# Walking chameleon robot kit

**Who and why**
- Children from 8 years build it, then watch it walk, shoot its tongue and roll its eyes.
- The buyer is a toy brand. Its store chains reopen the price every year.
- 100,000 kits a year.
- It should look half animal, half machine, with joints that show.

**What it must do**
- Walk indoors on hard floors, with at least one full stride a second.
- Shoot its tongue 30 mm, pushing with 0.5 N.
- Bear an accidental 5 N push on the tongue when it is fully out.
- Survive having its legs held while switched on: no stripped teeth, no stalled motor.

**Size and supply**
- At most 230 mm long with the tongue out, and 105 mm high.
- At most 180 g with cells.
- Two AAA cells (LR03), up to 10.5 mm across and 44.5 mm long.
- 3 V, 1.2 W.

**Building and safety**
- The child needs one small screwdriver, and no glue or soldering.
- Electric toy safety to IEC 62115: the cells are reached only with a tool, and the opened battery compartment leaves no loose screw.

**Cost and making**
- Works cost at most 4 euros, without cells.
- The maker is a toy moulder with hand assembly benches.
- Moulds should simply open and shut. Side-moving cores are dear, and need a good reason.

---

**What the brief comes down to**

Three movements, 3 V, 180 g and 4 euros. I size the walk at the mass limit: 1.8 N, shared by two diagonal feet, with friction of 0.5. The hard cases are held legs and a push on the extended tongue.

**1. One motor for three movements**

Separate motors for tongue and eyes would add 2 × 16.9 = 34 g. The toy comes to about 150 g with one motor, so only 30 g is free. They would also need more switching, which the cost aim rules out. One standard 130 motor drives everything through one crank shaft.

**2. The motor lies along the body**

- Set across the body, the motor takes 37 mm over shaft and tabs. Where the gears must go, the trunk is about 37 mm wide inside, which leaves no room beside it.
- Lengthwise, it drives a worm. The reduction is 24 × 2 × 2.4 × 1 = 115, so 9,500 rpm becomes 82 rpm, or 1.37 strides a second.
- The worm also holds the legs when the power is off, so there is no brake.
- The crank gets 0.7 mN m × 115.2 × 0.41 × 0.85 = 28 mN m.

**3. Four legs from one shaft**

A second crank shaft at the rear hips would run straight through the motor can. So only the front legs ride on cranks, and links work the rear ones.

- A 3 mm hexagon shaft carries a cam at each end, set opposite, with a throw of 3.6 mm.
- Each front leg turns on its cam's pin. A peg on its horn, 18.2 mm away, runs in an upright slot in the body. This swings the leg by 26 degrees and lifts the foot round an oval.
- A link of 48.8 mm between its eyes rocks the rear leg by 40 degrees on a fixed post.
- Crank torque at the mass limit, as force times travel per radian of crank:
  - front foot friction, 0.45 N × 13.1 mm = 5.9 mN m
  - rear foot friction, 0.45 N × 15.4 mm = 6.9
  - lifting at the front foot, 0.9 N × 3.6 mm = 3.2
  - weight behind the rear hip, 0.9 N × 5.2 mm = 4.7
  - tongue, 0.5 N × 14.6 mm = 7.3

These add to 28 mN m if every peak coincides, which they don't. The drive is rated at 28, and joint friction comes on top, so there is little to spare.

**4. A 30 mm tongue stroke in a crowded body**

A plain crank would need a 15 mm throw. With its rod's eye, it would sweep 17.9 mm, but the crank shaft's flat is only 16.5 mm away. Instead, a 4.3 mm crank on the tongue gear rocks a toothed sector through a rod. The sector swings 108 degrees at 18 mm radius, which moves the rack on the tongue by 33.9 mm.

**5. Eyes from what is already turning**

An eccentric of 1.6 mm throw on the crank shaft rocks a forked lever. The lever raises a plate by 3.4 mm, and a bar across the plate tips both eyes by 23 degrees.

**6. Held legs must not strip teeth**

The worm wheel drives its pinion through two acetal spring fingers, 0.8 mm thick, in shallow flutes. They slip at 11 mN m, which is 11 × 4.8 × 0.85 = 45 mN m at the crank. The motor then gives 11 / 24 / 0.41 = 1.1 mN m. On a stiff 3 V it stalls at about 0.7 × 12,000 / 2,500 = 3.4, and on the cells at an estimated 2, so it keeps turning.

**7. Shells that open like a book**

- Body and head split along the middle and are moulded sideways. Posts, slots, sleeves and vents all lie in the line of draw.
- Shell walls are about 1.5 mm, with 1 degree of draft on most sides.
- Legs and feet are hollow from the hidden side.
- At this volume, moulds pay for themselves. Only the battery case and the worm need side cores, for the cover's hook windows and for the bore.

**8. Materials by what rubs**

- Shells, legs, feet and tongue are ABS: it is stiff and takes colour.
- Cams and links are acetal, since they run against ABS and the cams must snap.
- Acetal and nylon gears alternate, so no gear meshes with its own material.
- Bearings are greased moulded bores, because ball bearings would break the cost aim.
- The shaft is C45 steel, in a lead-free grade because the child handles it.

**9. Cells, wiring and safety**

- A separate case under the belly holds both cells. Its plates stand 47.5 mm apart, which leaves 3 mm for the spring behind the longest cell.
- The cover hooks in at the front and closes with one screw. The screw's 2 mm thread cannot drop back through a 1.7 mm lip.
- A resettable fuse protects the loop, and a 3 A slide switch is the stop.
- The child wedges the motor's bare leads into two eyelets with plastic caps, so nothing is soldered at home.
- A channel in the motor cover holds the leads away from worm and tongue.

**Bought parts**
- Motor, capacitor, switch, fuse, eyelets and cells
- Four steel pins
- 18 thread-forming screws: eight plain, nine with washer heads, one captive

**Made at the factory**
1. Press the pins into the right body half. Snap one cam on the shaft and pass it in from outside.
2. Add the crank gear, then tongue, sector, lifting plate and eye bar together, then the other gears and the rod. Close with the retaining plate.
3. Fit contacts, switch and eyelets to the battery case, with its leads clinched under the eyelets. Solder fuse and leads from above its roof. Drive the captive screw through the cover's lip.
4. Press the worm on the motor, and solder on the capacitor and leads.

**Built by the child**
1. Seat the motor, lay its leads in the cover's channel and screw the cover down.
2. Add eye cam and lever, then the battery case. Cap the leads.
3. Screw the body together. Lay each eye in its head half, press the halves on and screw them together.
4. Snap the second cam on, opposite the first.
5. Join each link to its two legs, snap the feet on, and mount each side with two screws.
6. Insert the cells and close the cover.

For service, the battery cover opens with one screw and a leg pair with two.

**Check against the brief**
- *One stride a second:* met on a stiff 3 V, with 1.37 at rated load, and barely on fresh cells, but not shown on drained ones. Fresh ones leave 1.70 V to turn the motor instead of 2.23, which gives about 1.05; drained ones give less. Motor and reduction must be matched to them, and walking itself is to be tested.
- *Length and height:* met, with 206 and 93 mm.
- *Mass:* about 150 g by estimate; to be weighed.
- *AAA cells:* met. The space for each is 10.7 mm across.
- *3 V, 1.2 W:* walking takes about 0.4 A × 3 V = 1.2 W by estimate, which is to be tested. At its rated torque the motor takes 0.54 A, or 1.6 W. That is over the limit: the load must come down, or the buyer must allow such peaks.
- *Tongue stroke:* 33.9 mm by geometry. Play takes about 2.1 mm in the rod's eyes and 1.8 in the other joints, which leaves 30.0 and no margin. The tongue gear's throw must grow or the bores tighten before the test.
- *Tongue force:* not shown yet. 0.5 N needs 7.3 mN m, and the walk at 150 g at most 20.7 × 150 / 180 = 17, out of 28. Joint friction must fit into the 3.5 left, with none left at 180 g, and is to be worked out and tested.
- *5 N push:* not shown in full. The rod takes 5 × 18 / 3.12 = 29 N, which puts about 17 MPa on the roots of its plastic pins, and 29 × 11.9 / 2.65 = 130 MPa on the tongue gear's steel pin. That pin's boss loads the 1.5 mm ABS wall with 29 × 21 = 610 N mm, which must be worked out and may call for ribs.
- *Held legs:* met for motor and teeth. The most loaded teeth take 11 × 2 / 3.75 = 5.9 N, or about 13 MPa, where nylon and acetal bear 40 or more. Near the crank's dead points the forces on the legs rise, and their pins must be worked out. Clutch wear is to be tested.
- *Battery safety:* tool access and the captive screw are met by design. The full standard is to be tested.
- *One screwdriver, no glue or soldering:* met by design; to be tried with children.
- *Simple moulds:* met, but for two side cores.
- *Half animal, half machine:* met by design, with links, knee discs and leg screws in view.
- *4 euros:* not costed; parts, moulding and bench time must be added up before release. One motor, moulded bearings and simple moulds serve it.

**Trade-offs and open points**
- No stop backs up the extended tongue against a push. The rod takes it in line with its crank, where the clutch cannot help.
- Gripped eyes are not protected. The clutch lets 45 / 1.6 = 28 N reach the lever's fork, and its prongs would bend. This stays open: the eye drive needs a part that slips first.
- The hexagon lets the child fit the second cam in six positions, and only one is right. The instructions must show it.
- Rear legs, guide pegs, tongue and eyes run ABS on ABS. They rely on grease.
- A slipping clutch draws peaks of an estimated 0.77 A, between the fuse's 0.5 A hold and 1 A trip, so the fuse may open after a while.

design.py (build123d, millimetres) builds the pieces and their assembly, and ends with product, the parts list, where each made piece names the folder of its shop programs. Its other words: bodies: what moves as one, the first standing still; joins: how the copies of a body hold; joints: a tree, each at 0 in the pose drawn; holds_by: the pair that keeps a setting, or hand, or load; stops: copies that meet at the end of a range; loops: pins that close a linkage; couples: gears, screws, belts and cables; cables: drawn only; order: each copy with the way it comes from, and how far; show: about six seconds of the product at work; set: formed after fitting; along: threaded on before the wire is fixed; yearly: how many are made in a year; spec: the ratings, loads, sizes and flows of such a product; drives: what moves each axis; balances: it walks, flies, swims or balances. Part 1 of 3:

FILE: design.py
"""Walking chameleon kit: one motor drives four legs, the tongue and both eyes."""

import math
from functools import cache

from build123d import *


# Pieces that are moulded across the animal lie flat: X runs from snout to tail, Y is the height and Z points to its left side.
WALL = 1.5
RIB = 1.3
DRAFT = 1.0
CORE_DRAFT = 0.6  # ribs, bosses and bores
LEAD_IN = 0.3
PLAY = 0.15  # between moulded faces that slide
RUN, PIN_RUN = 0.25, 0.15  # on the diameter: of a moulded bore on a moulded pin, and on a steel one
TIGHT, SNUG = 0.1, 0.03  # interference: of the eye bar's seat, and of seats that only locate a peg or a captive pin
GATE_SUNK, GATE_DIMPLE_D = 0.4, 1.2  # a pin gate on a running face lies this deep, so that what is left of it can't rub

# Screws: thread-forming, 2 mm, with 2 diameters or more engaged. Washer screws seat on the pins' ends and leave the legs free
SCREW_D, PILOT_D, CLEAR_D = 2, 1.6, 2.3
SCREW_L, SCREW_HEAD_D, SCREW_HEAD_H = 6, 4, 1.6
WASHER_SCREW_L, WASHER_D, WASHER_SCREW_H = 4, 6, 1.4
BOSS_D, WELL_D, WELL_FLOOR = 4.2, 4.7, 1.5
CAPTIVE_L, CAPTIVE_THREAD, CAPTIVE_NECK_D, CAPTIVE_LIP_D, CAPTIVE_LIP = 10, 4.2, 1.4, 1.7, 1.2  # the battery cover's screw stays behind a lip (IEC 62115)

# Trunk, from the jaw to the root of the tail's curl. A row is a section:
# keel (x, z), crown (x, z), half-width of the sole, height of the bevel, half-widths at FLANK_STEPS from the bevel to the crown.
FLANK_STEPS = (0, 0.33, 0.62, 0.76, 0.85, 0.93)
CREST = 1.1  # half-width of the crests
TRUNK = [
    (3, 38.5, 3, 50, 0.8, 1, 2, 3.5, 3.8, 3.6, 3, 2),
    (6.7, 32, 6.7, 50, 1.2, 1.2, 3.2, 6.3, 7, 6.5, 5, 3),
    (14.7, 26.3, 14.7, 51, 2.5, 1.6, 6, 10.6, 11.5, 10.5, 8, 4.5),
    (22, 24.1, 22, 52, 4.5, 2.6, 9.5, 14.2, 15, 13, 10, 5),
    (29, 23.4, 29, 55, 7.5, 3.8, 13.5, 17.2, 17.4, 15, 11, 5.5),
    (37, 24.4, 37, 62, 11.5, 4.6, 17.8, 20.3, 19, 16, 11.5, 5.5),
    (45, 25.8, 45, 72, 14.5, 4.8, 20.3, 22.2, 18.5, 15, 10.5, 5),
    (52, 26.3, 52, 80, 15, 4.8, 19.6, 20.6, 17, 14, 10, 4.5),
    (60, 26.3, 60, 84.6, 14.7, 4.8, 17.6, 18.2, 16.4, 13.8, 9.8, 4.3),
    (71, 26.3, 71, 88.6, 14.7, 4.8, 17.8, 19.2, 17.5, 15.2, 11, 4.4),
    (81, 26.3, 81, 90.5, 14.7, 4.8, 18, 20, 18.3, 16, 11.8, 4.6),
    (91, 26.3, 91, 91, 14.7, 4.8, 18, 20.3, 18.6, 16.4, 12.2, 4.8),
    (101, 26.3, 101, 89.6, 14.7, 4.8, 18, 20.3, 18.6, 16.4, 12.2, 4.8),
    (111, 26.3, 111, 86, 14.9, 4.8, 17.7, 19.7, 18.2, 16, 12, 4.8),
    (121, 26.1, 121, 80, 13.6, 5, 16, 17.6, 16.4, 14.4, 10.8, 4.6),
    (131, 26.4, 129.5, 73.6, 8, 5.1, 13.2, 14.8, 13.7, 12, 9, 4.3),
    (139, 28.5, 135.2, 67.6, 3.5, 5.1, 10.8, 12.5, 11.5, 9.9, 7.6, 4.4),
    (146, 31.7, 139.5, 60.5, 2.2, 5, 9.4, 10.8, 10.2, 9, 7.4, 5),
    (153, 36.7, 145, 58.4, 1.5, 4.9, 8.4, 9.4, 9, 8.1, 7, 5),
    (160.3, 44, 151, 58.5, 1.2, 4.7, 7.6, 8.3, 8, 7.3, 6.3, 4.6),
    (165.7, 52.8, 156, 60.5, 1.2, 4.5, 7.2, 7.5, 7.2, 6.6, 5.8, 4.3),
    (168.9, 61.3, 159, 64.5, 1.2, 4.3, 7, 7, 6.7, 6.2, 5.4, 4.1),
    (169.9, 69.4, 160.3, 69.4, 1.1, 4.2, 6.9, 6.7, 6.3, 5.8, 5.1, 3.9),
]
BACK_NOTCHES = [  # between the teeth of the back: each from the tip before it to the tip behind it
    [(65.1, 86.4), (67.6, 85.3), (70.4, 86.6), (71.6, 88.7)], [(74.3, 89.3), (76.5, 87.8), (79.2, 88.4), (80.7, 90.4)],
    [(83.6, 90.6), (85.4, 88.9), (88.1, 89.1), (89.8, 90.9)], [(92.9, 90.9), (94.3, 89.1), (96.9, 88.6), (98.3, 90)],
    [(101.2, 89.6), (102.5, 87.3), (105, 86.6), (107, 87.7)], [(109.6, 86.6), (110.5, 83.8), (112.8, 82.6), (115.6, 83.5)],
    [(118.3, 81.8), (118.8, 78.9), (121.2, 77.3), (123.9, 77.7)], [(126.9, 75.5), (127, 72.6), (129.4, 70.8), (132.3, 70.8)],
    [(135.1, 68.2), (135.3, 64.9), (137.7, 62.1), (139.5, 61)],
]
CURL = (154.5, 69)  # centre of the tail's curl; its radii follow at every 45 degrees
CURL_RIM = (15.5, 15.8, 15.3, 14.9, 14.5, 14.5, 13, 11.7, 10.5)
CURL_FACE = (11.3, 11.3, 10.8, 11, 10.7, 11, 9.7, 8.3, 7.6)
CURL_DISH = (7, 7.2, 7, 7.1, 7, 6.6, 5.6, 6.2)
CURL_HALF, CURL_SEAM, DISH_DEEP = 7, 1.2, 1.7
DISH_DOME, DISH_DOME_R = (156.2, 67.5), 22
CURL_TIP, CURL_TIP_R, CURL_TIP_SPAN = (158, 64.6), 9, 4  # where the curl's face runs into the dome, and the spiral ends
SEAM_DEEP, SEAM_HALF = 0.3, 0.2  # the groove between the halves, along back and tail

# Mouth and neck
JAW_RIM = [(-2, 34.2), (5, 34.3), (10, 34.4), (15.3, 35), (22.7, 36.7), (29.9, 38.6), (34.1, 40)]
THROAT = [(36.4, 41.7), (39.2, 40), (43.4, 39.1), (48.2, 40.6), (51.8, 44.6)]
NAPE = [(53.5, 48.8), (55.1, 52.9), (57.1, 57.9), (58.7, 64.8), (60.5, 71.9), (62.3, 80), (63, 88), (63.1, 98)]
SKULL_HALF, SKULL_WALL = 11, 1.3  # the box that reaches from the body into the head
SKULL = [(18, 48.8), (28, 47), (37.6, 42.4), (37.6, 36), (64, 36), (64, 66), (22.5, 66), (18, 61.5)]
SKULL_ROOM = [(19.3, 49.9), (28.4, 48.3), (39.3, 43), (39.3, 33), (66, 33), (66, 64.7), (23, 64.7), (19.3, 61)]
SKULL_PEGS, SKULL_PEG_D, SKULL_PEG_L = [(21, 53), (46.5, 52.5)], 2.6, 3  # two on each side anchor the head

# Head
CHEEK_Z = 50  # height of the cheek's plan: (x, half-width)
CHEEK = [(-1.2, -4), (-0.8, 0), (0.3, 3.8), (2.6, 7), (6, 9.9), (12, 13.3), (16, 15.1), (26, 18.7), (35, 21), (44, 22.8), (54, 24.6), (75, 26.5)]
CHEEK_LEAN = (0.3, -0.17)  # back and inward for each mm of height
LIP = [  # lower edge of the head, then the crease above it: (x, z) each
    (0.8, 50, -0.2, 52.4), (1.5, 50, 0.7, 52.3), (3.6, 49.8, 3.2, 52.1), (8.2, 49.5, 8.2, 51.6), (15.6, 48.6, 15.7, 50.6), (22.8, 47.5, 23.1, 49.5),
    (30.1, 45.8, 30.6, 47.7), (36.8, 43, 37.5, 45), (40.8, 41.4, 41.2, 43.6), (44.3, 41, 44.2, 43.3), (48.6, 42.3, 47.6, 44.3), (51.4, 45.2, 49.6, 46.4),
    (53, 49, 51.2, 49.7), (54.6, 53, 53, 53.8), (56.6, 58, 55, 58.5), (58.2, 64.9, 56.5, 65.3), (60, 72, 57.7, 72.5), (61.9, 80, 58.6, 80.5), (62.6, 88, 59, 88.2), (62.7, 97, 59, 97),
]
LIP_BEVEL, LIP_START, LIP_TEETH, LIP_PITCH, LIP_RELIEF = 1.1, 9.6, 12, 3.3, 1  # no teeth at the tip, where the mould can't draw them
BROW = [  # contours of the top of the head: half-width, then (x, z) from the snout to the frill's rim, and the height of the rim's back
    (-1, -4, 54.1, 3, 57.2, 10, 61.1, 16, 65.9, 21, 70.3, 27, 78.2, 33, 84.2, 39.5, 89.6, 47, 93, 54, 93.4, 58.9, 92.6, 87.9),
    (1.1, -4, 54, 3, 57.1, 10, 61, 16, 65.8, 21, 70.2, 27, 77.6, 33, 83.6, 39.5, 89, 47, 92.6, 54, 93, 58.9, 92, 87.6),
    (2.8, -4, 53.9, 3, 57, 10, 60.9, 16, 65.7, 21, 70, 27, 75.3, 33, 78.8, 40, 81, 47, 82.5, 54, 85.5, 58.8, 89.2, 87.3),
    (6, -4, 53.5, 3, 56.6, 10, 60.5, 16, 65.3, 21, 69.6, 27, 73.3, 33, 74.4, 40, 74.2, 47, 74.6, 54, 78.6, 58.7, 88.5, 86.6),
    (10, -4, 52.7, 3, 55.8, 10, 59.7, 16, 64.6, 21, 69.1, 27, 72.4, 33, 72.9, 40, 71.9, 47, 71.9, 54, 75.4, 58.6, 87.3, 85.3),
    (14.5, -4, 51.6, 3, 54.7, 10, 58.6, 16, 63.6, 21, 68.5, 27, 71.9, 33, 72.2, 40, 70.8, 47, 70.6, 54, 73.9, 58.5, 85, 83),
    (18, -4, 51, 3, 54.1, 10, 58, 16, 63, 21, 68.1, 27, 71.5, 33, 71.8, 40, 70.2, 47, 69.7, 54, 72.8, 58.5, 80.5, 78.5),
    (22, -4, 50.5, 3, 53.6, 10, 57.5, 16, 62.5, 21, 67.6, 27, 71, 33, 71.3, 40, 69.6, 47, 68.8, 54, 70, 58.5, 72, 70),
    (28, -4, 49.8, 3, 52.9, 10, 56.8, 16, 61.8, 21, 66.9, 27, 70.3, 33, 70.6, 40, 68.8, 47, 67.6, 54, 67, 58.5, 66, 64),
]
FIRST_TOOTH = [(20.2, 68.5), (20.3, 72.4), (22.4, 73.5), (25, 72.6), (25, 68.5)]
HEAD_NOTCHES = [
    [(22.4, 73.5), (24.7, 72.8), (26.8, 74), (26.3, 76.8)], [(28.2, 78.6), (30.8, 78.4), (32.4, 80.2), (32.1, 82.9)],
    [(33.9, 84.4), (36.6, 84.2), (38.4, 85.6), (38.6, 88.4)], [(40.6, 89.6), (43.1, 88.9), (45.3, 89.8), (46.4, 92.4)],
    [(48.9, 92.9), (50.9, 90.9), (53.3, 90.9), (55.5, 92.9)], [(57.7, 92.3), (58.8, 89.6), (62.5, 88.3), (65, 88.6)],
]
HEAD_ROOM = [  # the outline of the hollow
    (-2, 51.7), (8.3, 51), (23, 49.1), (30.5, 47.3), (41, 43.1), (44.3, 42.7), (47.8, 43.9), (50, 46.2), (52.8, 53.6),
    (55.2, 58.3), (58.3, 72), (58.6, 79), (59, 86), (46, 86.5), (39, 83), (27, 72.3), (20, 68), (-2, 60),
]
STUDS, STUD_D, STUD_H = [(6, 54.8), (16, 60.6), (43, 67.7), (48.7, 67.7), (54, 69.8)], 2.4, 1.1
HEAD_SCREWS = [(10.5, 55.3), (52.7, 65.6)]
HEAD_PEG = (50, 77)  # lines up the crest

# Eyes
EYE = (30, 60.9, 16.9)  # centre of the left one
EYE_YAW, EYE_TILT, RING_TILT = 16, 13, 10
EYE_R, EYE_SKIRT = 8.85, 3
EYE_DOME = [(EYE_R, 0), (8.6, 2.5), (7.9, 5)]
EYE_STEPS = [(6.5, 7.5), (6.35, 8), (5.4, 8.6), (5.25, 9), (4.2, 9.4), (4.05, 9.8), (3.2, 10)]
RING_D, RING_BORE, RING_PROUD, RING_BLEND = 22.8, 18.4, 2.5, 1.2
RING_FLATS = 17.9  # across the two lands that cover the axles' roots
PUPIL_D, PUPIL_H = 4.4, 0.9
PRONG_SPAN, PRONG_W, PRONG_T, PRONG_L, PRONG_BARB, PRONG_LEAD = 3.4, 1.8, 1.2, 5.4, 0.35, 1.2  # the eyeball's two snap prongs
STUB_D, STUB_REACH = 2.4, (-10.25, 10.9)  # the eye's front and rear axle: each runs 1.1 under the head's ring
EYE_PROPS, EYE_PROP_W = [(20, 21.6), (39.1, 40.7)], 2.1  # from where to where the skull carries them
FORK_X, FORK_Y, FORK_L, FORK_MOUTH, EYE_ARM, EYE_PIN_D = -3.5, -1, 10.2, 1.2, 8.3, 2  # the fork behind the eye

# Flanks
CRANK, THROW, CRANK_ANGLE = (63.4, 48.3), 3.6, 192
CRANK_BOSS_D, CRANK_BOSS_FACE, CAM_SEAT = 16.6, 24.4, 22.4
CAM_D, CAM_BACK, CAM_FACE = 13.4, 22.6, 24.7
CAM_GATE_W, CAM_GATE_H = 5.6, 1.1  # a flat behind the cam's rim keeps what is left of its gate off the body's recess
JOURNAL_D, CAM_HUB_END, SLEEVE_WAIST = 6.6, 18.6, 16  # cams and crank gear run in a sleeve of each body half
CAM_ARM_T, CAM_BARB, CAM_BARB_Z = 1.2, 0.34, (12.9, 13.9)  # two arms of each cam snap into the shaft's groove
SLOT, SLOT_L, SLOT_W, SLOT_FACE = (71.5, 63.6), 16.8, 5.2, 25.3
HIP, HIP_BASE_D = (115.6, 44.7), 9
HIP_ROOT_D, HIP_ROOT_END, HIP_BLEND, HIP_CORE_D = 6, 29.5, 0.6, (4.6, 3.2)  # the post is stout where the leg hides it
VENT, VENT_L, VENT_W, VENT_PITCH = (96, 47.5), 19.2, 2.6, 5.25
VENT_FLOORS = (19.1, 19.1, 18.8, 18.2, 17.3)  # half-widths, a millimetre under the flank
BODY_SCREWS = [(86, 75), (146, 46)]
BODY_PEGS = [(26, 28.3), (115, 73), CURL]
BODY_PEG_D = 2

# Legs: places are given from the leg's pivot, as the left leg stands
PIVOT_D = 4.3
FRONT_BACK, FRONT_FACE = 26.7, 36  # the front leg's open back and its outermost face
REAR_BACK, REAR_FACE = 24.7, 35
LEG_WALL = 1.3
KNEE_D, KNEE_RING_D, KNEE_H = 11.8, 8.2, 7.3
HORN, HORN_R, HORN_ROOT_R, HORN_H, PEG_D, PEG_L = (11.6, 14), 3, 5, 4.1, 4.9, 5
FRONT_KNEE, FRONT_ANKLE, FRONT_HEEL, FRONT_TOES_UP = (11, -18.1), (-5.2, -32.3), (-5.4, -38.9), 11
SHOULDER_D, SHOULDER_BOSS_D = 15.8, 12.6
REAR_KNEE, REAR_ANKLE, REAR_HEEL, REAR_TOES_UP = (-9, -10.1), (13.9, -31.9), (16.9, -37.4), -21
HAUNCH, HAUNCH_D, HAUNCH_FACE_D, HAUNCH_NOTCHES, HIP_BOSS_D = (11.4, 8.4), 15.6, 10.6, 12, 9.6
SPUR, SPUR_R, SPUR_ROOT_R, SPUR_FACE = (-4.1, 14.6), 4.4, 5.6, 33.6
FRONT_LINK_PIN, REAR_LINK_PIN, LINK_PIN_D = (6, -6.6), (-4.9, 15.6), 4
LINK_BACK, LINK_T, LINK_EYE_D = 27.1, 2.3, 6.6
LINK_APEX, LINK_APEX_D, LINK_APEX_FACE, LINK_W, LINK_SLEEVE_W, LINK_SLEEVE_L = (93.7, 68.4), 10.6, 32.7, 4.7, 6.9, 14.2
FOOT_H, FOOT_BEVEL, TOE_YAW, TOE_R, TOE_MID, FRONT_TOE_L, REAR_TOE_L = 6.4, 0.8, 40, 2.5, 0.6, 20.3, 19.4
FOOT_PLAN = [(5.2, 2.9), (-14.3, 16.2), (-17.6, 12.3), (-9.3, 2.7), (-8.3, 0.9)]  # one half, from the heel to the crotch
SADDLE_X, SADDLE_W, SADDLE_TOP = (-5.7, 2.6), 7, 5.5
FRONT_SEAT = [(-5.7, 18), (-4, 4.4), (-1.8, 3.4), (2.6, 3.7), (18, 8)]  # where the leg ends in the saddle, from the heel
REAR_SEAT = [(-20, 10), (-5.6, 4.7), (-1.4, 3.4), (1.3, 3.9), (6.5, 18)]
TENON_X, TENON_L, TENON_W, TENON_ARM, TENON_CATCH, BARB = -1.8, 4.4, 3.8, 1.3, -1.1, 0.45

# Tongue
TONGUE_Z, BLADE_T, STEM_T, STEM_HALF, TONGUE_END = 35.7, 2.2, 6.1, 4.6, 62
PADDLE = [(-35.8, 0), (-35, 2.7), (-32.8, 4.5), (-30, 6), (-27.3, 8.1), (-23.5, 9.1), (-19.3, 8.3), (-14.5, 5.7), (-8, STEM_HALF)]
RAMP, TONGUE_ROUND = (1.3, 5), 0.4
RACK_MODULE, RACK_START, RACK_POCKETS, RACK_W = 1, 6.2, 16, 3.5
EAR_L, EAR_HALF, EAR_H, STOP_L = 5, 6.6, 2.4, 5.8

# Gear train, tongue drive and eye drive. Across the body
MODULE, BACKLASH = 0.5, 0.07
WHEEL_TEETH, WHEEL_PINION_TEETH, MIDDLE_TEETH, MIDDLE_PINION_TEETH, CRANK_TEETH = 24, 12, 24, 15, 36
WHEEL_PINION_SHIFT, MIDDLE_PINION_SHIFT = 0.3, 0.2
RATIO = WHEEL_TEETH * MIDDLE_TEETH / WHEEL_PINION_TEETH * CRANK_TEETH / MIDDLE_PINION_TEETH  # 115.2
TRAIN_ANGLE = 35  # from the crank shaft up to the tongue gear
GEAR_SEAT, GEAR_LAYERS, GEAR_T = -8.8, (-8.2, -4.9, -1.5), 3  # the pins' bosses, and where each of the three layers of gears begins
PIN_D, PIN_TOP, GEAR_PIN_L, SECTOR_PIN_L, HUB_D = 2, 6, 20, 16, 3.9  # these pins are captive between blind seats
GROOVED_PIN_D, GROOVED_PIN_L, TONGUE_HUB_D = 3, 16, 5.6  # the tongue gear's pin stands free, with its grooved half in the body
WORM_PITCH_D, WORM_L, WORM_BORE, WORM_BACKLASH = 5, 10, 1.94, 0.03
CLUTCH_D, CLUTCH_FLUTES, CLUTCH_LIFT, CLUTCH_RAMP, CLUTCH_NOSE_D = 5, 8, 0.24, 18, 1.1  # the slip clutch in the worm wheel
FINGER_T, FINGER_ROOT, FINGER_NOSE, FINGER_END = 0.8, 25, 135, 162  # thickness, then degrees round the bore
CLUTCH_TORQUE = 0.011  # N m, walking forward, with the fingers strained by 0.95%; half of it backward
SHAFT_AF, SHAFT_L, SHAFT_GROOVE_D, SHAFT_LEAD, HEX_L, HEX_PLAY = 3, 48, 2.3, 1.2, 6, 0.02  # hubs slide on by hand, and the flats drive them
SHAFT_GROOVE = (CAM_BARB_Z[0] - 0.1, CAM_BARB_Z[1] + 0.1)
PLATE_BACK, PLATE_T = 4.8, 1.2
PLATE_SCREWS = [(65.8, 67), (84, 46)]
PLATE = [(40, 36), (101.5, 36), (101.5, 44), (91, 44), (92.5, 54.5), (103.5, 54.5), (103.5, 62), (84, 67), (68.5, 71.2), (62.5, 71.2), (61.5, 61.8), (40, 61.8)]
SECTOR_X, SECTOR_R, SECTOR_TEETH, SECTOR_ADDENDUM, SECTOR_T, SECTOR_SWING, SECTOR_HUB_D, SECTOR_HUB = 45.2, 18, 11, 0.8, 2.8, 108, 4.8, -6.5
TONGUE_THROW, ROD_PIN_D, ROD_EYE_D, ROD_BACK, ROD_W, ROD_DROP = 4.3, 3, 5.8, 1.6, 2.6, 0.8
EYE_CAM_D, EYE_CAM_THROW, EYE_CAM_BACK = 9, 1.6, PLATE_BACK + PLATE_T + PLAY
LEVER, LEVER_TIP, LEVER_BACK, LEVER_T, LEVER_POST_D, LEVER_PIN_D, LEVER_TIP_R = (44, 47.3), (22.5, 52.9), 6.15, 1.7, 4, 2.2, 2.2
LIFTER_X, LIFTER_W, LIFTER_T, LIFTER_FOOT, LIFTER_TOP, LIFTER_STEM = 24, 6.5, 2, 43, 65.7, (23.2, 26)
BAR_X, BAR_W, BAR_H = 23, 2.4, 2.6

# Motor: the standard 130 can
MOTOR_X, MOTOR_D, MOTOR_FLATS, MOTOR_L, MOTOR_CAP, MOTOR_TABS, MOTOR_TAB_R = 107.5, 20.1, 15.1, 25, 5, 3, 6.6
MOTOR_SHAFT_D, MOTOR_SHAFT_L, MOTOR_BOSS_D, MOTOR_BOSS_H = 2, 9, 6.1, 1.6
MOTOR_RPM, MOTOR_RATED = 9500, 0.0007  # at 3 V, loaded; N m
WORM_EFFICIENCY, SPUR_EFFICIENCY = 0.41, 0.85  # the second for all three spur meshes
COVER_X, COVER_L, COVER_EAR, COVER_SEAT = 123, 9, 13.6, 2
WIRE_WAY_W, WIRE_WAY_H = 2.4, 1  # the channel in the cover that holds both leads against the can

# Battery case, for two AAA cells (IEC LR03
CASE_X, CASE_HALF, CASE_Z, CASE_WALL, LID_T = (51.8, 118.5), 13, (23.1, 35.5), 1.2, 1.5
LUG_Z, LUG_L, LUG_HALF = (29.4, 30.8), 2, 9
CELL_D, CELL_L, CELL_Y, CELL_Z = 10.3, 44.3, 5.7, 28.8
CONTACT_X, CONTACT_T, CONTACT_H, CONTACT_W, BRIDGE_W = 55.4, 0.4, 11, 10.2, 22.6
SPRING_D, SPRING_WIRE, SPRING_FITTED, SPRING_FREE = 5.5, 0.45, 3.2, 6.5
SWITCH, SWITCH_Z, SWITCH_SIZE, KNOB, SWITCH_TRAVEL = (110.1, -0.8), 24.4, (6.9, 12.7, 8), (3, 4, 4), 4  # it slides across the case
SWITCH_PITCH, SWITCH_PIN = 4.7, (0.4, 1.2, 3.2)
CLIP_W, CLIP_T, CLIP_BARB = 4, 1, 0.5  # the clip that keeps the switch between its guides
TAG_W, TAG_OFFSET, TAG_TOP = 2, 3.5, 39  # each end contact's solder tag stands up through the roof
TAB_W, TAB_RISE, TAB_FOLD = 2, 0.7, 1.1  # each contact's tab passes through the roof and is folded over
FUSE_Y, FUSE_Z, FUSE_D, FUSE_T, FUSE_PITCH, FUSE_WIRE = 4.2, 37.6, 7.1, 3, 5.1, 0.5
LID_SCREW, HOOK_Y, HOOK_W, HOOK_Z, LID_SLIDE, LID_SEAM = (112.2, 8.1), 5.5, 4, (24.3, 25.4), 1.3, 0.3
TERMINALS = [(107.6, -9.5), (114.7, -9.5)]  # red and black, both on the side where the body opens
EYELET_D, EYELET_WALL, EYELET_L, EYELET_GRIP, EYELET_FLANGE_D, EYELET_ROLL_D = 3, 0.5, 5, 3, 4.5, 4.2  # tubular rivet DIN 7340
CAP_D, CAP_H, CAP_FLAT = 5, 3.2, 0.1


def polar(centre, radius, angle):
    return centre[0] + radius * math.cos(math.radians(angle)), centre[1] + radius * math.sin(math.radians(angle))


def heading(a, b):
    return math.degrees(math.atan2(b[1] - a[1], b[0] - a[0]))


def carried(point, origin, angle=0):
    """Where a point of a piece lies when the piece stands at origin, turned by angle."""
    return polar(origin, math.hypot(*point), heading((0, 0), point) + angle)


def between(a, b, share):
    return tuple(p + (q - p) * share for p, q in zip(a, b))


def slope(angle):
    return math.tan(math.radians(angle))


def front_leg_pose(crank_angle):
    """The crank pin's place, and how far the leg is turned while its peg stays in the slot."""
    pin = polar(CRANK, THROW, crank_angle)
    return pin, math.degrees(math.acos((SLOT[0] - pin[0]) / math.hypot(*HORN))) - heading((0, 0), HORN)


def link_pose(crank_angle):
    """The places of the link's two eyes, and how far it turns the rear leg."""
    front, arm = carried(FRONT_LINK_PIN, *front_leg_pose(crank_angle)), math.hypot(*REAR_LINK_PIN)
    gap = math.dist(front, HIP)
    angle = heading(HIP, front) - math.degrees(math.acos((gap**2 + arm**2 - LINK_L**2) / (2 * gap * arm)))
    return front, polar(HIP, arm, angle), (angle - heading((0, 0), REAR_LINK_PIN) + 180) % 360 - 180


def meshed(centre, teeth, other_centre, other_teeth, other_angle):
    """The angle of a gear whose teeth fall between those of its neighbour."""
    line = heading(other_centre, centre)
    return line + 180 + (180 + (line - other_angle) * other_teeth) / teeth


LINK_FRONT = carried(FRONT_LINK_PIN, *front_leg_pose(CRANK_ANGLE))
LINK_REAR = carried(REAR_LINK_PIN, HIP)
LINK_L = math.dist(LINK_FRONT, LINK_REAR)

TONGUE_GEAR = polar(CRANK, MODULE * CRANK_TEETH, TRAIN_ANGLE)
MIDDLE_GEAR = polar(TONGUE_GEAR, MODULE * (CRANK_TEETH + MIDDLE_PINION_TEETH) / 2, 0)
WORM_WHEEL = polar(MIDDLE_GEAR, MODULE * (MIDDLE_TEETH + WHEEL_PINION_TEETH) / 2, 0)
MOTOR_Z = WORM_WHEEL[1] - (MODULE * WHEEL_TEETH + WORM_PITCH_D) / 2
WORM_X, WORM_LEAD = MOTOR_X - 2 * MOTOR_BOSS_H, math.pi * MODULE
COVER_SCREWS = [(COVER_X, MOTOR_Z + way * COVER_EAR) for way in (-1, 1)]

RACK_PITCH = math.pi * RACK_MODULE
SECTOR = (SECTOR_X, TONGUE_Z + STEM_T - RACK_MODULE + SECTOR_R)
SECTOR_STEP = math.degrees(RACK_PITCH / SECTOR_R)
LAST_POCKET = RACK_START + RACK_PITCH * round((SECTOR_X - RACK_START) / RACK_PITCH)  # the sector's last tooth stands in it
SECTOR_ANGLE = -90 + math.degrees((LAST_POCKET - SECTOR_X) / SECTOR_R) - SECTOR_STEP * (SECTOR_TEETH - 1) / 2
ROCKER_R = TONGUE_THROW / math.sin(math.radians(SECTOR_SWING / 2))
ROCKER_LEAN = math.degrees(math.asin(TONGUE_THROW / slope(SECTOR_SWING / 2) / math.dist(SECTOR, TONGUE_GEAR)))  # of the rod, at both dead centres
ROCKER_ANGLE = heading(SECTOR, TONGUE_GEAR) + ROCKER_LEAN - 90 - SECTOR_SWING / 2
ROCKER_PIN = polar(SECTOR, ROCKER_R, ROCKER_ANGLE)
TONGUE_GEAR_ANGLE = heading(TONGUE_GEAR, ROCKER_PIN)
TONGUE_PIN = polar(TONGUE_GEAR, TONGUE_THROW, TONGUE_GEAR_ANGLE)
ROD_L = math.dist(ROCKER_PIN, TONGUE_PIN)
TONGUE_TRAVEL = math.radians(SECTOR_SWING) * SECTOR_R  # 33.9, which takes the paddle in under the snout
TONGUE_STOPS = (TONGUE_END - EAR_L - PLAY, TONGUE_END + TONGUE_TRAVEL + PLAY)

CRANK_GEAR_ANGLE = meshed(CRANK, CRANK_TEETH, TONGUE_GEAR, CRANK_TEETH, TONGUE_GEAR_ANGLE)
MIDDLE_GEAR_ANGLE = meshed(MIDDLE_GEAR, MIDDLE_PINION_TEETH, TONGUE_GEAR, CRANK_TEETH, TONGUE_GEAR_ANGLE)
WORM_WHEEL_ANGLE = meshed(WORM_WHEEL, WHEEL_PINION_TEETH, MIDDLE_GEAR, MIDDLE_TEETH, MIDDLE_GEAR_ANGLE)
WHEEL_TOOTH_X = WORM_WHEEL[0] + math.radians((WORM_WHEEL_ANGLE + 90) % (360 / WHEEL_TEETH)) * MODULE * WHEEL_TEETH / 2
WORM_ANGLE = -360 * ((WORM_X - WHEEL_TOOTH_X) / WORM_LEAD % 1)

EYE_CAM = (CRANK[0], CRANK[1] + EYE_CAM_THROW)
LEVER_ARM = (LEVER_TIP[0] - LEVER[0], LEVER_TIP[1] - LEVER[1])
LEVER_SWING = [heading(LEVER, CRANK) - heading(LEVER, EYE_CAM) + way * math.degrees(math.asin(EYE_CAM_THROW / math.dist(LEVER, CRANK))) for way in (1, -1)]
LIFT = [carried(LEVER_ARM, LEVER, angle)[1] - LEVER_TIP[1] for angle in LEVER_SWING]  # 3.4, which rolls the eyes by 23 degrees
EYE_PIN_Z = EYE[1] - EYE_ARM * slope(EYE_TILT) + FORK_Y / math.cos(math.radians(EYE_TILT))
EYE_PIN = carried((FORK_X, -EYE_ARM), (EYE[0], EYE[2]), EYE_YAW)  # (x, half-width)
HEXAGON = [polar((0, 0), (SHAFT_AF + HEX_PLAY) / math.sqrt(3), 30 + 60 * k) for k in range(6)]
CLUTCH_TOP = GEAR_LAYERS[2] + GEAR_T - GATE_SUNK
CRANK_GEAR_GATE, WHEEL_GATE = (0, JOURNAL_D / 2 + 0.2), polar((0, 0), CLUTCH_D / 2 + 1.5, (FINGER_ROOT + FINGER_END - 180) / 2)
GROOVED_PIN_END = GEAR_SEAT - GROOVED_PIN_L / 2
CELLS_X = (CONTACT_X + CONTACT_T, CONTACT_X + CONTACT_T + CELL_L + SPRING_FITTED)
FUSE = (CELLS_X[1] + CONTACT_T + (FUSE_WIRE + FUSE_PITCH) / 2, FUSE_Y, FUSE_Z)
LID_SCREW_SEAT = CASE_Z[0] - LID_T + SCREW_HEAD_H
LID_BOSS_TOP = LID_SCREW_SEAT + CAPTIVE_L - CAPTIVE_THREAD - 0.2


def inset(points, by):
    """The polygon with every side moved inward."""
    area = sum(a[0] * b[1] - b[0] * a[1] for a, b in zip(points, points[1:] + points[:1]))
    moved = []
    for a, b, c in zip(points[-1:] + points[:-1], points, points[1:] + points[:1]):
        before, after = heading(a, b), heading(b, c)
        bend = (after - before + 180) % 360 - 180
        moved.append(polar(b, math.copysign(1, area) * by / math.cos(math.radians(bend / 2)), before + bend / 2 + 90))
    return moved


def spline(points):
    return Edge.make_spline(points, parameters=list(range(len(points)))) if len(points) > 2 else Edge.make_line(*points)


def contour(outline, z=0, by=0):
    """A closed wire at height z. A point starts a straight side, a list of points a curved one."""
    runs = [run if isinstance(run, list) else [run] for run in outline]
    points, edges = [(*p, z) for p in inset([p for run in runs for p in run], by)], []
    points.append(points[0])
    for run in runs:
        span, points = points[: len(run) + 1], points[len(run) :]
        edges.append(Edge.make_spline(span) if len(run) > 1 else Edge.make_line(*span))
    return Wire(edges)


def stack(outline, *levels):
    """A solid through the outline at several levels: (z, inset) each."""
    return Solid.make_loft([contour(outline, z, by) for z, by in levels], ruled=True)


def prism(outline, root, tip, draft=DRAFT, by=0):
    """The outline at root, drawn in toward tip by the draft."""
    return stack(outline, (root, by), (tip, by + abs(tip - root) * slope(draft)))


def rib(x0, y0, x1, y1, root, tip, draft=CORE_DRAFT):
    """A block with these sides at its tip, which thickens toward its root."""
    return prism([(x0, y0), (x1, y0), (x1, y1), (x0, y1)], tip, root, -draft)


def post(at, d, root, tip, draft=CORE_DRAFT):
    """A round post or core pin of diameter d at its tip, which thickens toward its root."""
    plane, long = Plane((*at, tip), x_dir=(1, 0, 0), z_dir=(0, 0, root - tip)), abs(tip - root)
    return Solid.make_cone(d / 2, d / 2 + long * slope(draft), long, plane) if draft else Solid.make_cylinder(d / 2, long, plane)


def spigot(at, d, root, tip):
    """A post with a lead-in at its tip."""
    r, lead = d / 2, math.copysign(LEAD_IN, root - tip)
    return turned([(0, tip), (r - LEAD_IN, tip), (r, tip + lead), (r + abs(root - tip - lead) * slope(CORE_DRAFT), root), (0, root)], at)


def socket(at, d, mouth, floor):
    """The hole for a spigot, with a lead-in at its mouth, which lies below its floor."""
    r = d / 2 + (floor - mouth - 2 * LEAD_IN) * slope(CORE_DRAFT)
    return turned([(0, mouth - 0.1), (r + LEAD_IN + 0.1, mouth - 0.1), (r, mouth + LEAD_IN), (d / 2 - 2 * LEAD_IN * slope(CORE_DRAFT), floor), (0, floor)], at)


def pilot(at, mouth, floor):
    """The cored hole of a thread-forming screw."""
    return post(at, PILOT_D - 2 * (abs(floor - mouth) - 2) * slope(CORE_DRAFT), mouth - math.copysign(0.5, floor - mouth), floor)


def turned(profile, at=(0, 0)):
    """A profile of (radius, z), revolved about Z."""
    return Solid.revolve(Plane.XZ * Face(contour(profile)), 360, Axis.Z).translate((*at, 0))


def hull(a, radius_a, b, radius_b, z):
    """The wire round two circles."""
    way, spread = heading(a, b), math.degrees(math.acos((radius_a - radius_b) / math.dist(a, b)))
    back = [(*polar(a, radius_a, way + turn), z) for turn in (spread, 180, -spread)]
    front = [(*polar(b, radius_b, way + turn), z) for turn in (-spread, 0, spread)]
    return Wire([Edge.make_three_point_arc(*back), Edge.make_line(back[2], front[0]), Edge.make_three_point_arc(*front), Edge.make_line(front[2], back[0])])


def arm(a, radius_a, b, radius_b, *levels, ruled=True):
    """A solid through the wire round two circles at several levels: (z, inset) each."""
    return Solid.make_loft([hull(a, radius_a - by, b, radius_b - by, z) for z, by in levels], ruled)


def blend(rows, steps):
    """More rows between the given ones, on curves that never overshoot them."""
    rates = [[q - p for p, q in zip(a, b)] for a, b in zip(rows, rows[1:])]
    slopes = [rates[0], *([2 * p * q / (p + q) if p * q > 0 else 0 for p, q in zip(a, b)] for a, b in zip(rates, rates[1:])), rates[-1]]
    return [
        [(1 + 2 * t) * (1 - t) ** 2 * a + t * (1 - t) ** 2 * p + t * t * (3 - 2 * t) * b + t * t * (t - 1) * q for a, b, p, q in zip(rows[k], rows[k + 1], slopes[k], slopes[k + 1])]
        for k in range(len(rows) - 1)
        for t in (step / steps for step in range(steps))
    ] + [list(rows[-1])]


def faired(rows, passes=2):
    """The rows with their kinks eased."""
    for _ in range(passes):
        rows = [rows[0], *([(p + 2 * q + r) / 4 for p, q, r in zip(a, b, c)] for a, b, c in zip(rows, rows[1:], rows[2:])), rows[-1]]
    return rows


def beyond(z=0):
    """All that lies above the plane at z."""
    return Solid.make_box(400, 300, 100, Plane((-150, -150, z)))


def notch(points, deep=12):
    """The cutter for one gap of a crest."""
    a, b, c, d = points
    return prism([between(b, a, 1.8), b, c, between(c, d, 1.8), polar(between(a, d, 0.5), 5, heading(a, d) + 90)], -2, deep, -DRAFT)


# Body


def trunk_section(row, wall, lean):
    """One section of the trunk, or of the room that lies a wall inside it. lean: how slantwise the section cuts the keel."""
    keel, crown, (sole, bevel, *widths) = row[0:2], row[2:4], row[4:]
    high, past = math.dist(keel, crown), -0.5 - wall
    places = [bevel + (high - bevel) * step for step in FLANK_STEPS]
    flank = [*zip(places, widths), (high, CREST)]
    points = [(0, past), ((sole - past) * slope(1.5), sole), *flank, (high + 0.1, past)]
    if wall:
        shrink, rise = wall / WALL, wall * lean
        floor = [(s + rise, w) for s, w in ((0, past), (points[1][0], max(sole - 0.5 * rise, 0.2)))]
        top = high - min(3 * wall, 0.22 * high * shrink)
        inside = inset(points, wall * (1 + lean) / 2)[2:-2]
        share = (top - inside[0][0]) / (high - bevel)
        flank = [(max(inside[0][0], floor[1][0] + 0.3) + (s - bevel) * share, w) for s, w in flank]
        flank = [(s, max(w - 0.55 * (rise + wall), 0.3)) for s, w in flank[:-1]] + [(flank[-1][0], CREST - 0.8 * shrink)]
        points = [*floor, *flank, (flank[-1][0] + 0.1, past)]
    spots = [Vector(*between(keel, crown, s / high), w) for s, w in points]
    side = Edge.make_spline(spots[2:-1], parameters=[*FLANK_STEPS, 1])
    return Wire([spline(spots[0:2]), spline(spots[1:3]), side, spline(spots[-2:]), spline([spots[-1], spots[0]])])


@cache
def trunk(wall=0):
    """Jaw, belly, back and tail as one flowing solid."""
    rows = faired(blend(TRUNK, 3))[2 * bool(wall) :]
    leans = [1 / max(abs(math.sin(math.radians(heading(a, b) - heading(row[:2], row[2:4])))), 0.5) for a, row, b in zip(rows[:1] + rows, rows, rows[1:] + rows[-1:])]
    return Solid.make_loft([trunk_section(row, wall, lean) for row, lean in zip(rows, leans)])


def spiral(radii, z, by=0):
    points = [(*polar(CURL, radius - by, 15 * k), z) for k, (radius,) in enumerate(blend([(r,) for r in radii], 3))]
    return Wire([spline(points), Edge.make_line(points[-1], points[0])])


def dish(wall=0):
    """The hollow in the middle of the curl."""
    levels = [(CURL_HALF + 0.3, -0.3), (CURL_HALF - DISH_DEEP - 0.6 - wall, 1.1)]
    rings = [[(*polar(CURL, radius - by + 0.6 * wall, 45 * k), z) for k, radius in enumerate(CURL_DISH)] for z, by in levels]
    balls = [(DISH_DOME, DISH_DOME_R - wall, CURL_HALF - 0.1 - DISH_DOME_R)]
    balls += [] if wall else [(CURL_TIP, CURL_TIP_R, CURL_HALF - math.sqrt(CURL_TIP_R**2 - (CURL_TIP_SPAN / 2) ** 2))]
    domes = [Solid.make_sphere(r, Plane((*at, z), x_dir=(0, 0, -1), z_dir=(1, 0, 0))) for at, r, z in balls]
    return Solid.make_loft([Wire([Edge.make_spline(points, periodic=True)]) for points in rings], ruled=True) - domes


@cache
def curl(wall=0):
    seam = (CURL_SEAM + 0.5) * slope(1.5)
    levels = [spiral(CURL_RIM, -0.8 - wall, 0.9 * wall), spiral(CURL_RIM, CURL_SEAM - 0.3 * wall, 0.9 * wall + seam), spiral(CURL_FACE, CURL_HALF - 0.9 * wall, 0.4 * wall)]
    return Solid.make_loft(levels, ruled=True) - dish(wall)


def curl_root():
    """Where the curl lies on the tail, its wall runs on inside."""
    rim = [polar(CURL, radius - 0.4, 46 * k) for k, radius in enumerate(CURL_RIM)]
    return prism([CURL, rim[5:-1], rim[-1]], -3, 9, -DRAFT)


def head_room(wall=0, mouth=True):
    """What the head and the open mouth take from the trunk."""
    front = [JAW_RIM] if mouth else [(-2, 46), (28, 46)]
    return prism([*front, THROAT + NAPE[:-1], NAPE[-1], (-2, NAPE[-1][1])], -3, 30, -DRAFT, -wall)


def slot_boss(*levels):
    ends = [(SLOT[0], SLOT[1] + way * (SLOT_L - SLOT_W) / 2) for way in (-1, 1)]
    return arm(ends[0], SLOT_W / 2, ends[1], SLOT_W / 2, *levels, ruled=len(levels) < 4)


def seam_step(rim):
    """The cutter for one side of the groove between the halves, from the nape back."""
    edges = [edge for edge in rim.order_edges() if edge.length > 1]
    counts = [1 if edge.geom_type == GeomType.LINE else math.ceil(edge.length / 2) for edge in edges]
    runs = [[tuple(edge @ (k / count))[:2] for k in range(count)] for edge, count in zip(edges, counts)]
    return rib(NAPE[-1][0] + 0.5, 0, 200, 100, -1, SEAM_HALF, 0) - Solid.extrude(Face(contour(runs, -2, SEAM_DEEP)), (0, 0, 4))


@cache
def body_skin():
    """The left half of the body, solid."""
    boss_r = CRANK_BOSS_D / 2
    with BuildPart() as skin:
        add(trunk())
        add([notch(points) for points in BACK_NOTCHES], mode=Mode.SUBTRACT)
        add(curl())
        add(slot_boss((9, -5.2), (13, -3.3), (17, -2.1), (21, -1.4), (SLOT_FACE, -1.1)))  # boss of the guide slot
        add(turned([(0, 14), [(boss_r + 3.6, 14), (boss_r + 1.3, 19), (boss_r + 0.4, 22)], (boss_r, CRANK_BOSS_FACE - 0.4), (boss_r - 0.4, CRANK_BOSS_FACE), (0, CRANK_BOSS_FACE)], CRANK))  # boss of the cam
        add(head_room(), mode=Mode.SUBTRACT)
        add(prism(SKULL, -1, SKULL_HALF))
        add(beyond(), mode=Mode.INTERSECT)
        add(seam_step(skin.faces().sort_by(Axis.Z)[0].outer_wire()), mode=Mode.SUBTRACT)
    return skin.part


@cache
def body_midwall():
    """The body to the middle of its wall: ribs and bosses end here."""
    with BuildPart() as midwall:
        add(trunk(WALL / 2) - head_room(0.05))
        add(curl(WALL / 2))
        add(prism(SKULL, -1.5, SKULL_HALF - SKULL_WALL / 2, by=SKULL_WALL / 2))
    return midwall.part

def crank_hollow(by=0):
    return turned([(0, 12), (CRANK_BOSS_D / 2 + 1 + by, 12), (CRANK_BOSS_D / 2 - 1.3 + by, CAM_SEAT - WALL + by), (0, CAM_SEAT - WALL + by)], CRANK)


def lifter_slots():
    half = LIFTER_W / 2 + PLAY
    return [rib(LIFTER_X - half, 44, LIFTER_X + half, 52, -1, LIFTER_T / 2 + PLAY, 0), rib(LIFTER_STEM[0] - PLAY, 63, LIFTER_STEM[1] + PLAY, 68, -1, LIFTER_T / 2 + PLAY, 0)]


def tongue_way():
    return rib(30, TONGUE_Z - PLAY, TONGUE_END, TONGUE_Z + STEM_T + PLAY, -PLATE_BACK - 1, STEM_HALF + PLAY, 0)


def body_openings():
    """Gaps in the rim: for the battery case, the tongue, its sector and the lifting plate."""
    belly = rib(CASE_X[0] - PLAY, 20, CASE_X[1] + PLAY, LUG_Z[1] + 3, -1, CASE_HALF + PLAY)
    return [belly, tongue_way(), rib(28.6, 41, 41, 52, -1, SECTOR_T / 2 + 0.4, 0), *lifter_slots()]


def keepers():
    """Ribs above and below the battery case's lugs"""
    ends = [(CASE_X[0] - LUG_L - 1.7, CASE_X[0] - 0.4), (CASE_X[1] + 0.4, CASE_X[1] + LUG_L + 1.7)]
    return [rib(x0, LUG_Z[0] - 2.4, x1, LUG_Z[1] + 1.6, 22, 0) for x0, x1 in ends]


def eye_plane(tilt, out=0):
    """The plane through the left eye's axles, tipped up by tilt."""
    return Plane(Pos(EYE) * Rot(0, -EYE_YAW, 0) * Rot(-tilt, 0, 0)).offset(out)


def eye_props():
    """Two blades that close the head's pockets under the eye's axles"""
    low, high, root, rear = EYE[1] - EYE_PROP_W / 2, EYE[1] + EYE_PROP_W / 2, SKULL_HALF - 0.5, EYE_PROPS[1][1]
    props = [rib(x0, low, x1, high, root, EYE[2] + 3).split(eye_plane(0, -(STUB_D + RUN) / 2), Keep.BOTTOM) for x0, x1 in EYE_PROPS]
    return [*props, rib(rear - 0.5, EYE[1] - RIB / 2, rear + 2.5, EYE[1] + RIB / 2, root, EYE[2] - 1)]  # the tall one has a buttress


def hip_profile(by=0):
    """The rear leg's post, from its blended root to the step behind its slim end."""
    stout, slim, root = HIP_ROOT_D / 2 + by, PIVOT_D / 2 + by, REAR_BACK - PLAY
    blend_r = [(stout + 0.05 + HIP_BLEND, root), polar((stout + 0.05 + HIP_BLEND, root + HIP_BLEND), HIP_BLEND, 225)]
    return [blend_r, (stout + 0.05, root + HIP_BLEND), (stout, HIP_ROOT_END + by), (slim + 0.05, HIP_ROOT_END + by + stout - slim)]


def hip_post():
    base, r, root, tip = HIP_BASE_D / 2, PIVOT_D / 2, REAR_BACK - PLAY, REAR_FACE + PLAY
    return turned([(0, 14), (base + 0.11, 14), (base, root), *hip_profile(), (r, tip - LEAD_IN), (r - LEAD_IN, tip), (0, tip)], HIP)


def hip_core(by=0):
    (wide, slim), top = (d / 2 + by for d in HIP_CORE_D), HIP_ROOT_END - 1 + by
    return turned([(0, 12), (wide + 0.1, 12), (wide, REAR_BACK - 4), (slim + 0.05, REAR_BACK - 1), (slim, top), (0, top)], HIP)


def crank_bore():
    """Cored from both ends, to suit the draft of the journals."""
    r = (JOURNAL_D + RUN) / 2 - 0.03
    ends = [(r + abs(z - SLEEVE_WAIST) * slope(CORE_DRAFT), z) for z in (-GEAR_SEAT - 1, CAM_FACE)]
    return turned([(0, ends[0][1]), ends[0], (r, SLEEVE_WAIST), ends[1], (0, ends[1][1])], CRANK)


def vents(*levels):
    """The five grooves in the flank. levels: (height above the groove's floor, inset) each."""
    reach, r = (VENT_L - VENT_W) / 2, VENT_W / 2
    rows = [(VENT[1] + k * VENT_PITCH, floor) for k, floor in enumerate(VENT_FLOORS)]
    return [arm((VENT[0] - reach, y), r, (VENT[0] + reach, y), r, *((floor + up, by) for up, by in levels)) for y, floor in rows]


@cache
def body_shell():
    """What the left and the right half have in common."""
    with BuildPart() as shell:
        add(body_skin())
        add([hip_post(), *(spigot(at, SKULL_PEG_D, SKULL_HALF - 0.5, SKULL_HALF + SKULL_PEG_L) for at in SKULL_PEGS)])  # the rear leg's post, and the pegs for the head
        add(trunk(WALL) + crank_hollow() - head_room(WALL, mouth=False) - curl_root(), mode=Mode.SUBTRACT)  # hollow
        add([curl(WALL), prism(SKULL_ROOM, -1, SKULL_HALF - SKULL_WALL)], mode=Mode.SUBTRACT)
        add(slot_boss((10, -2.2), (SLOT_FACE - 2.8, 0), (SLOT_FACE + 1, 0)), mode=Mode.SUBTRACT)  # guide slot
        add(vents((-1.3, -0.6), (0.2, -1)))  # pads behind the vents
        add(vents((0, 0.5), (2, -0.5)), mode=Mode.SUBTRACT)
        add([post(CRANK, JOURNAL_D + 2.6, CAM_SEAT - 1, -GEAR_SEAT), *eye_props(), *(Compound(keepers()) & body_midwall())])  # crank sleeve, eye props and keepers
        add([post(CRANK, CAM_D + 0.6, CRANK_BOSS_FACE + 1, CAM_SEAT), crank_bore()], mode=Mode.SUBTRACT)  # the cam's recess and bore
        add([hip_core(), pilot(HIP, REAR_FACE + PLAY, REAR_FACE + PLAY - WASHER_SCREW_L - 0.8)], mode=Mode.SUBTRACT)
        add(post((EYE_PIN[0] - 0.5, EYE[1] - 1.5), 10, SKULL_HALF + 1, SKULL_HALF - SKULL_WALL - 0.2), mode=Mode.SUBTRACT)  # window for the eye's fork
        add(rib(SKULL[0][0] + 0.8, EYE_PIN_Z + 0.5, BAR_X - BAR_W / 2 - 0.35, EYE_PIN_Z + 2.8, SKULL_HALF - 0.6, 3))  # keeps the eye bar in its seat
        add([rib(CASE_X[0] - LUG_L - PLAY, LUG_Z[0] - 0.1, CASE_X[1] + LUG_L + PLAY, LUG_Z[1] + 0.1, -1, LUG_HALF + PLAY), *body_openings()], mode=Mode.SUBTRACT)  # slots for the case's lugs
    return shell.part


def well(at, root=26, floor=0):
    """The counterbore and the hole of a screw that draws two halves together."""
    return [post(at, WELL_D, root, floor + WELL_FLOOR), post(at, CLEAR_D, floor + WELL_FLOOR + 1, floor - 0.5, 0)]


def nape_notch(d, by=0):
    """Where the boss of the head's rear screw passes through the skull."""
    return post(HEAD_SCREWS[1], d + 0.4 + by, SKULL_HALF + 1, -0.5, DRAFT)


@cache
def make_left_body():
    with BuildPart() as half:
        add(body_shell())
        add(Compound([post(at, BOSS_D, 22, 0) for at in BODY_SCREWS] + [post(at, BODY_PEG_D + 1, 22, 0) for at in BODY_PEGS]) & body_midwall())  # bosses
        add([spigot(at, BODY_PEG_D - 0.1, 0.5, -2.2) for at in BODY_PEGS])  # locating pegs
        add([nape_notch(BOSS_D), *(pilot(at, 0, deep) for at, deep in zip(BODY_SCREWS, (13, 8.5)))], mode=Mode.SUBTRACT)
    return half.part


def motor_can(x0, x1, by=0):
    """The motor's outline, as it lies in the body."""
    return Solid.make_cylinder(MOTOR_D / 2 + by, x1 - x0, Plane((x0, MOTOR_Z, 0), z_dir=(1, 0, 0))) & rib(x0 - 1, 30, x1 + 1, 70, -MOTOR_FLATS / 2 - by, MOTOR_FLATS / 2 + by, 0)


def gear_frame():
    """What carries the mechanism in the right half, drawn as a left one"""
    back, saddle, floor = MOTOR_X + MOTOR_L + 0.15, MOTOR_D / 2 + 1.4, TONGUE_Z - PLAY
    with BuildPart() as frame:
        add([post(at, PIN_D + 2.4, 22, -GEAR_SEAT) for at in (MIDDLE_GEAR, WORM_WHEEL)])  # bosses of the pins
        add([post(TONGUE_GEAR, GROOVED_PIN_D + 3.4, 22, -GEAR_SEAT), post(SECTOR, SECTOR_HUB_D, 12, PLAY - SECTOR_HUB)])
        add([post(at, BOSS_D, 22, 0) for at in PLATE_SCREWS] + [post(at, BOSS_D, 22, -COVER_SEAT) for at in COVER_SCREWS])
        add([post(at, WELL_D + 2.4, 22, 0) for at in BODY_SCREWS] + [post(at, BODY_PEG_D + 2.2, 22, 0) for at in BODY_PEGS])
        add(rib(39.6, floor - 1.5, CASE_X[0] - 0.6, floor - 0.1, 24, PLAY - PLATE_BACK))  # the tongue's rail
        add([rib(x, floor - 0.5, x + 1.5, top, 24, 2) for x, top in ((41, 38.5), (50, 44))])  # its side guides
        add([rib(x, TONGUE_Z + 0.3, x + STOP_L, TONGUE_Z + EAR_H, 24, STEM_HALF + PLAY) for x in (TONGUE_STOPS[0] - STOP_L, TONGUE_STOPS[1])])  # and the stops for its right ear
        add([rib(x - RIB / 2, MOTOR_Z - reach, x + RIB / 2, MOTOR_Z + reach, 22, 0) for x, reach in ((MOTOR_X + 4.4, saddle), (COVER_X, COVER_EAR))])  # the motor's saddles
        add([rib(x, MOTOR_Z - 5.2, x + RIB, MOTOR_Z + 5.2, 22, 0) for x in (MOTOR_X - RIB - 0.15, back)])  # and its end stops
        add([tongue_way(), motor_can(MOTOR_X, back - 1, 0.08)], mode=Mode.SUBTRACT)
        add(Solid.make_cylinder(MOTOR_BOSS_D / 2 + 0.08, MOTOR_L + 6, Plane((MOTOR_X - 3, MOTOR_Z, 0), z_dir=(1, 0, 0))), mode=Mode.SUBTRACT)
    return frame.part


@cache
def make_right_body():
    frame = gear_frame()
    with BuildPart() as half:
        add(body_shell())
        add([*(frame & body_midwall()), *(frame - beyond(-0.5))])
        add([seat for at in (MIDDLE_GEAR, WORM_WHEEL) for seat in (post(at, PIN_D - SNUG, 0, GEAR_PIN_L - PIN_TOP, 0), post(at, 1.3, 0, 17))], mode=Mode.SUBTRACT)  # the pins' seats
        add([post(TONGUE_GEAR, GROOVED_PIN_D - SNUG, 0, -GROOVED_PIN_END, 0), post(SECTOR, PIN_D - SNUG, 0, SECTOR_PIN_L - PIN_TOP, 0)], mode=Mode.SUBTRACT)
        add([pilot(at, 0, 14) for at in PLATE_SCREWS] + [pilot(at, -COVER_SEAT, 12) for at in COVER_SCREWS], mode=Mode.SUBTRACT)
        add([post(at, BODY_PEG_D + 0.1 - deep / 50, -1, deep) for at, deep in zip(BODY_PEGS, (7, 9, 3))], mode=Mode.SUBTRACT)
        add([nape_notch(WELL_D + 2.4), *(cutter for at in BODY_SCREWS for cutter in well(at))], mode=Mode.SUBTRACT)
        mirror(about=Plane.XY, mode=Mode.REPLACE)
    return half.part


# Head


def cheek_width(x, z):
    """Half-width of the head at a point of the cheek."""
    x, plan = x - CHEEK_LEAN[0] * (z - CHEEK_Z), blend(CHEEK, 4)
    a, b = next(((a, b) for a, b in zip(plan, plan[1:]) if b[0] >= x), plan[-2:])
    return between(a, b, (x - a[0]) / (b[0] - a[0]))[1] + CHEEK_LEAN[1] * (z - CHEEK_Z)


def cheek(wall=0):
    plan = contour([CHEEK[:-1], CHEEK[-1], (CHEEK[-1][0], -12), (CHEEK[0][0] - 0.5, -12)], 0, 1.05 * wall)
    lean = Vector(CHEEK_LEAN[0], 1, CHEEK_LEAN[1])
    return Solid.extrude(Face(plan).rotate(Axis.X, 90).translate(Vector(0, CHEEK_Z, 0) - lean * 15), lean * 65)


@cache
def brow(wall=0):
    """All that lies under the snout, the crest, the scoop behind the eye and the frill."""
    wires = []
    for z, *numbers, back in faired(blend(BROW, 4), 1):
        points = [(x, y, z) for x, y in zip(numbers[::2], numbers[1::2])]
        rear = between(points[-1], (NAPE[-1][0], back, z), 1.5)
        corners = [points[-1], rear, (rear[0], 30, z), (points[0][0], 30, z), points[0]]
        wires.append(Wire([spline(points), *(Edge.make_line(a, b) for a, b in zip(corners, corners[1:]))]))
    return Solid.make_loft(wires).translate(Vector(0.65, -1.05, -0.8) * wall)


def lip_rails():
    """The head's lower and rear edge, and the crease that runs beside it, as points in space."""
    creases = [Vector(x, z, max(cheek_width(x, z), -0.6)) for _, _, x, z in LIP]
    return [Vector(x, z, max(crease.Z - LIP_BEVEL, -0.7)) for (x, z, _, _), crease in zip(LIP, creases)], creases


def jowl():
    """All that lies within the head's lower and rear edge, with its bevel."""
    edges, creases = lip_rails()
    outside = [edge + (crease - edge) * 1.7 for edge, crease in zip(edges, creases)]
    inside = inset([(p.X, p.Y) for p in edges] + [(-10, 97)], 1)
    seam = [Vector(*between((p.X, p.Y), q, -(p.Z + 2) * slope(DRAFT)), -2) for p, q in zip(edges, inside)]
    rails = [(seam, -2), (edges, -0.7), (outside, -0.4), ([Vector(p.X, p.Y, 40) for p in outside], 40)]
    return Solid.make_loft([Wire([spline(points), Edge.make_line(points[-1], (-10, 97, z)), Edge.make_line((-10, 97, z), points[0])]) for points, z in rails], ruled=True)


def lip_notches():
    """Cutters for the gaps between the teeth of the lip."""
    edge, crease = (spline(points) for points in lip_rails())
    cutters = []
    for k in range(LIP_TEETH):
        run = LIP_START + k * LIP_PITCH
        a, b = (edge.position_at((run + way * 0.37 * LIP_PITCH) / edge.length) for way in (-1, 1))
        tip = crease.closest_points(Vertex((a + b) / 2))[0]
        a, b = (tip + (p - tip) * 1.15 for p in (a, b))
        root, clear = (a + b) / 2 - Vector(0, 0, LIP_RELIEF), Vector(0, 0, 0.12)
        cutters += [Solid.extrude(Face(Wire.make_polygon([p + clear, tip + clear, root])), Vector(0, 0, 4)) for p in (a, b)]
    return cutters


def eye_ring():
    with BuildPart() as ring:
        add(post(EYE[:2], RING_D - 0.4, 4, 28))
        split(bisect_by=eye_plane(RING_TILT, RING_PROUD), keep=Keep.BOTTOM)
        fillet(ring.faces().filter_by(GeomType.PLANE).sort_by(Axis.Z)[-1].edges(), 0.7)
    return ring.part


def ring_blend():
    """The cove between the cheek and the eye's ring."""
    wires, r = [], RING_D / 2 - 0.1
    for out, up in ((1.1, -0.15), (0.45, 0.15), (0.15, 0.5), (-0.15, 1.1)):
        spots = [polar(EYE[:2], r + out * RING_BLEND, 30 * k) for k in range(12)]
        wires.append([(x, y, cheek_width(x, y) + up * RING_BLEND) for x, y in spots])
    floors = [[(*polar(EYE[:2], radius, 30 * k), z) for k in range(12)] for radius, z in ((r + 1.1 * RING_BLEND, 4), (r - 4, 6))]
    return Solid.make_loft([Wire([Edge.make_spline(points, periodic=True, parameters=list(range(13)))]) for points in (floors[0], *wires, floors[1])], ruled=True)


def stud(x, z):
    top, r = cheek_width(x, z) + STUD_H, STUD_D / 2
    return turned([(0, top - 3), (r + 0.05, top - 3), [(r, top - 1), (0.85 * r, top - 0.45), (0.45 * r, top - 0.1)], (0, top)], (x, z))


@cache
def head_skin():
    """The left half of the head, solid."""
    with BuildPart() as skin:
        add(cheek())
        add(ring_blend())
        add(brow(), mode=Mode.INTERSECT)
        add(jowl(), mode=Mode.INTERSECT)
        add(beyond(), mode=Mode.INTERSECT)
        add(Solid.make_loft([contour(FIRST_TOOTH, 0), contour(FIRST_TOOTH, CREST, 0.05), contour([(x, y - 2.6 * (y > 70)) for x, y in FIRST_TOOTH], 3, 0.2)], ruled=True))  # first tooth of the crest
        add([notch(points) for points in HEAD_NOTCHES], mode=Mode.SUBTRACT)
        add(lip_notches(), mode=Mode.SUBTRACT)
        add(eye_ring())
        add([stud(x, z) for x, z in STUDS])
    return skin.part
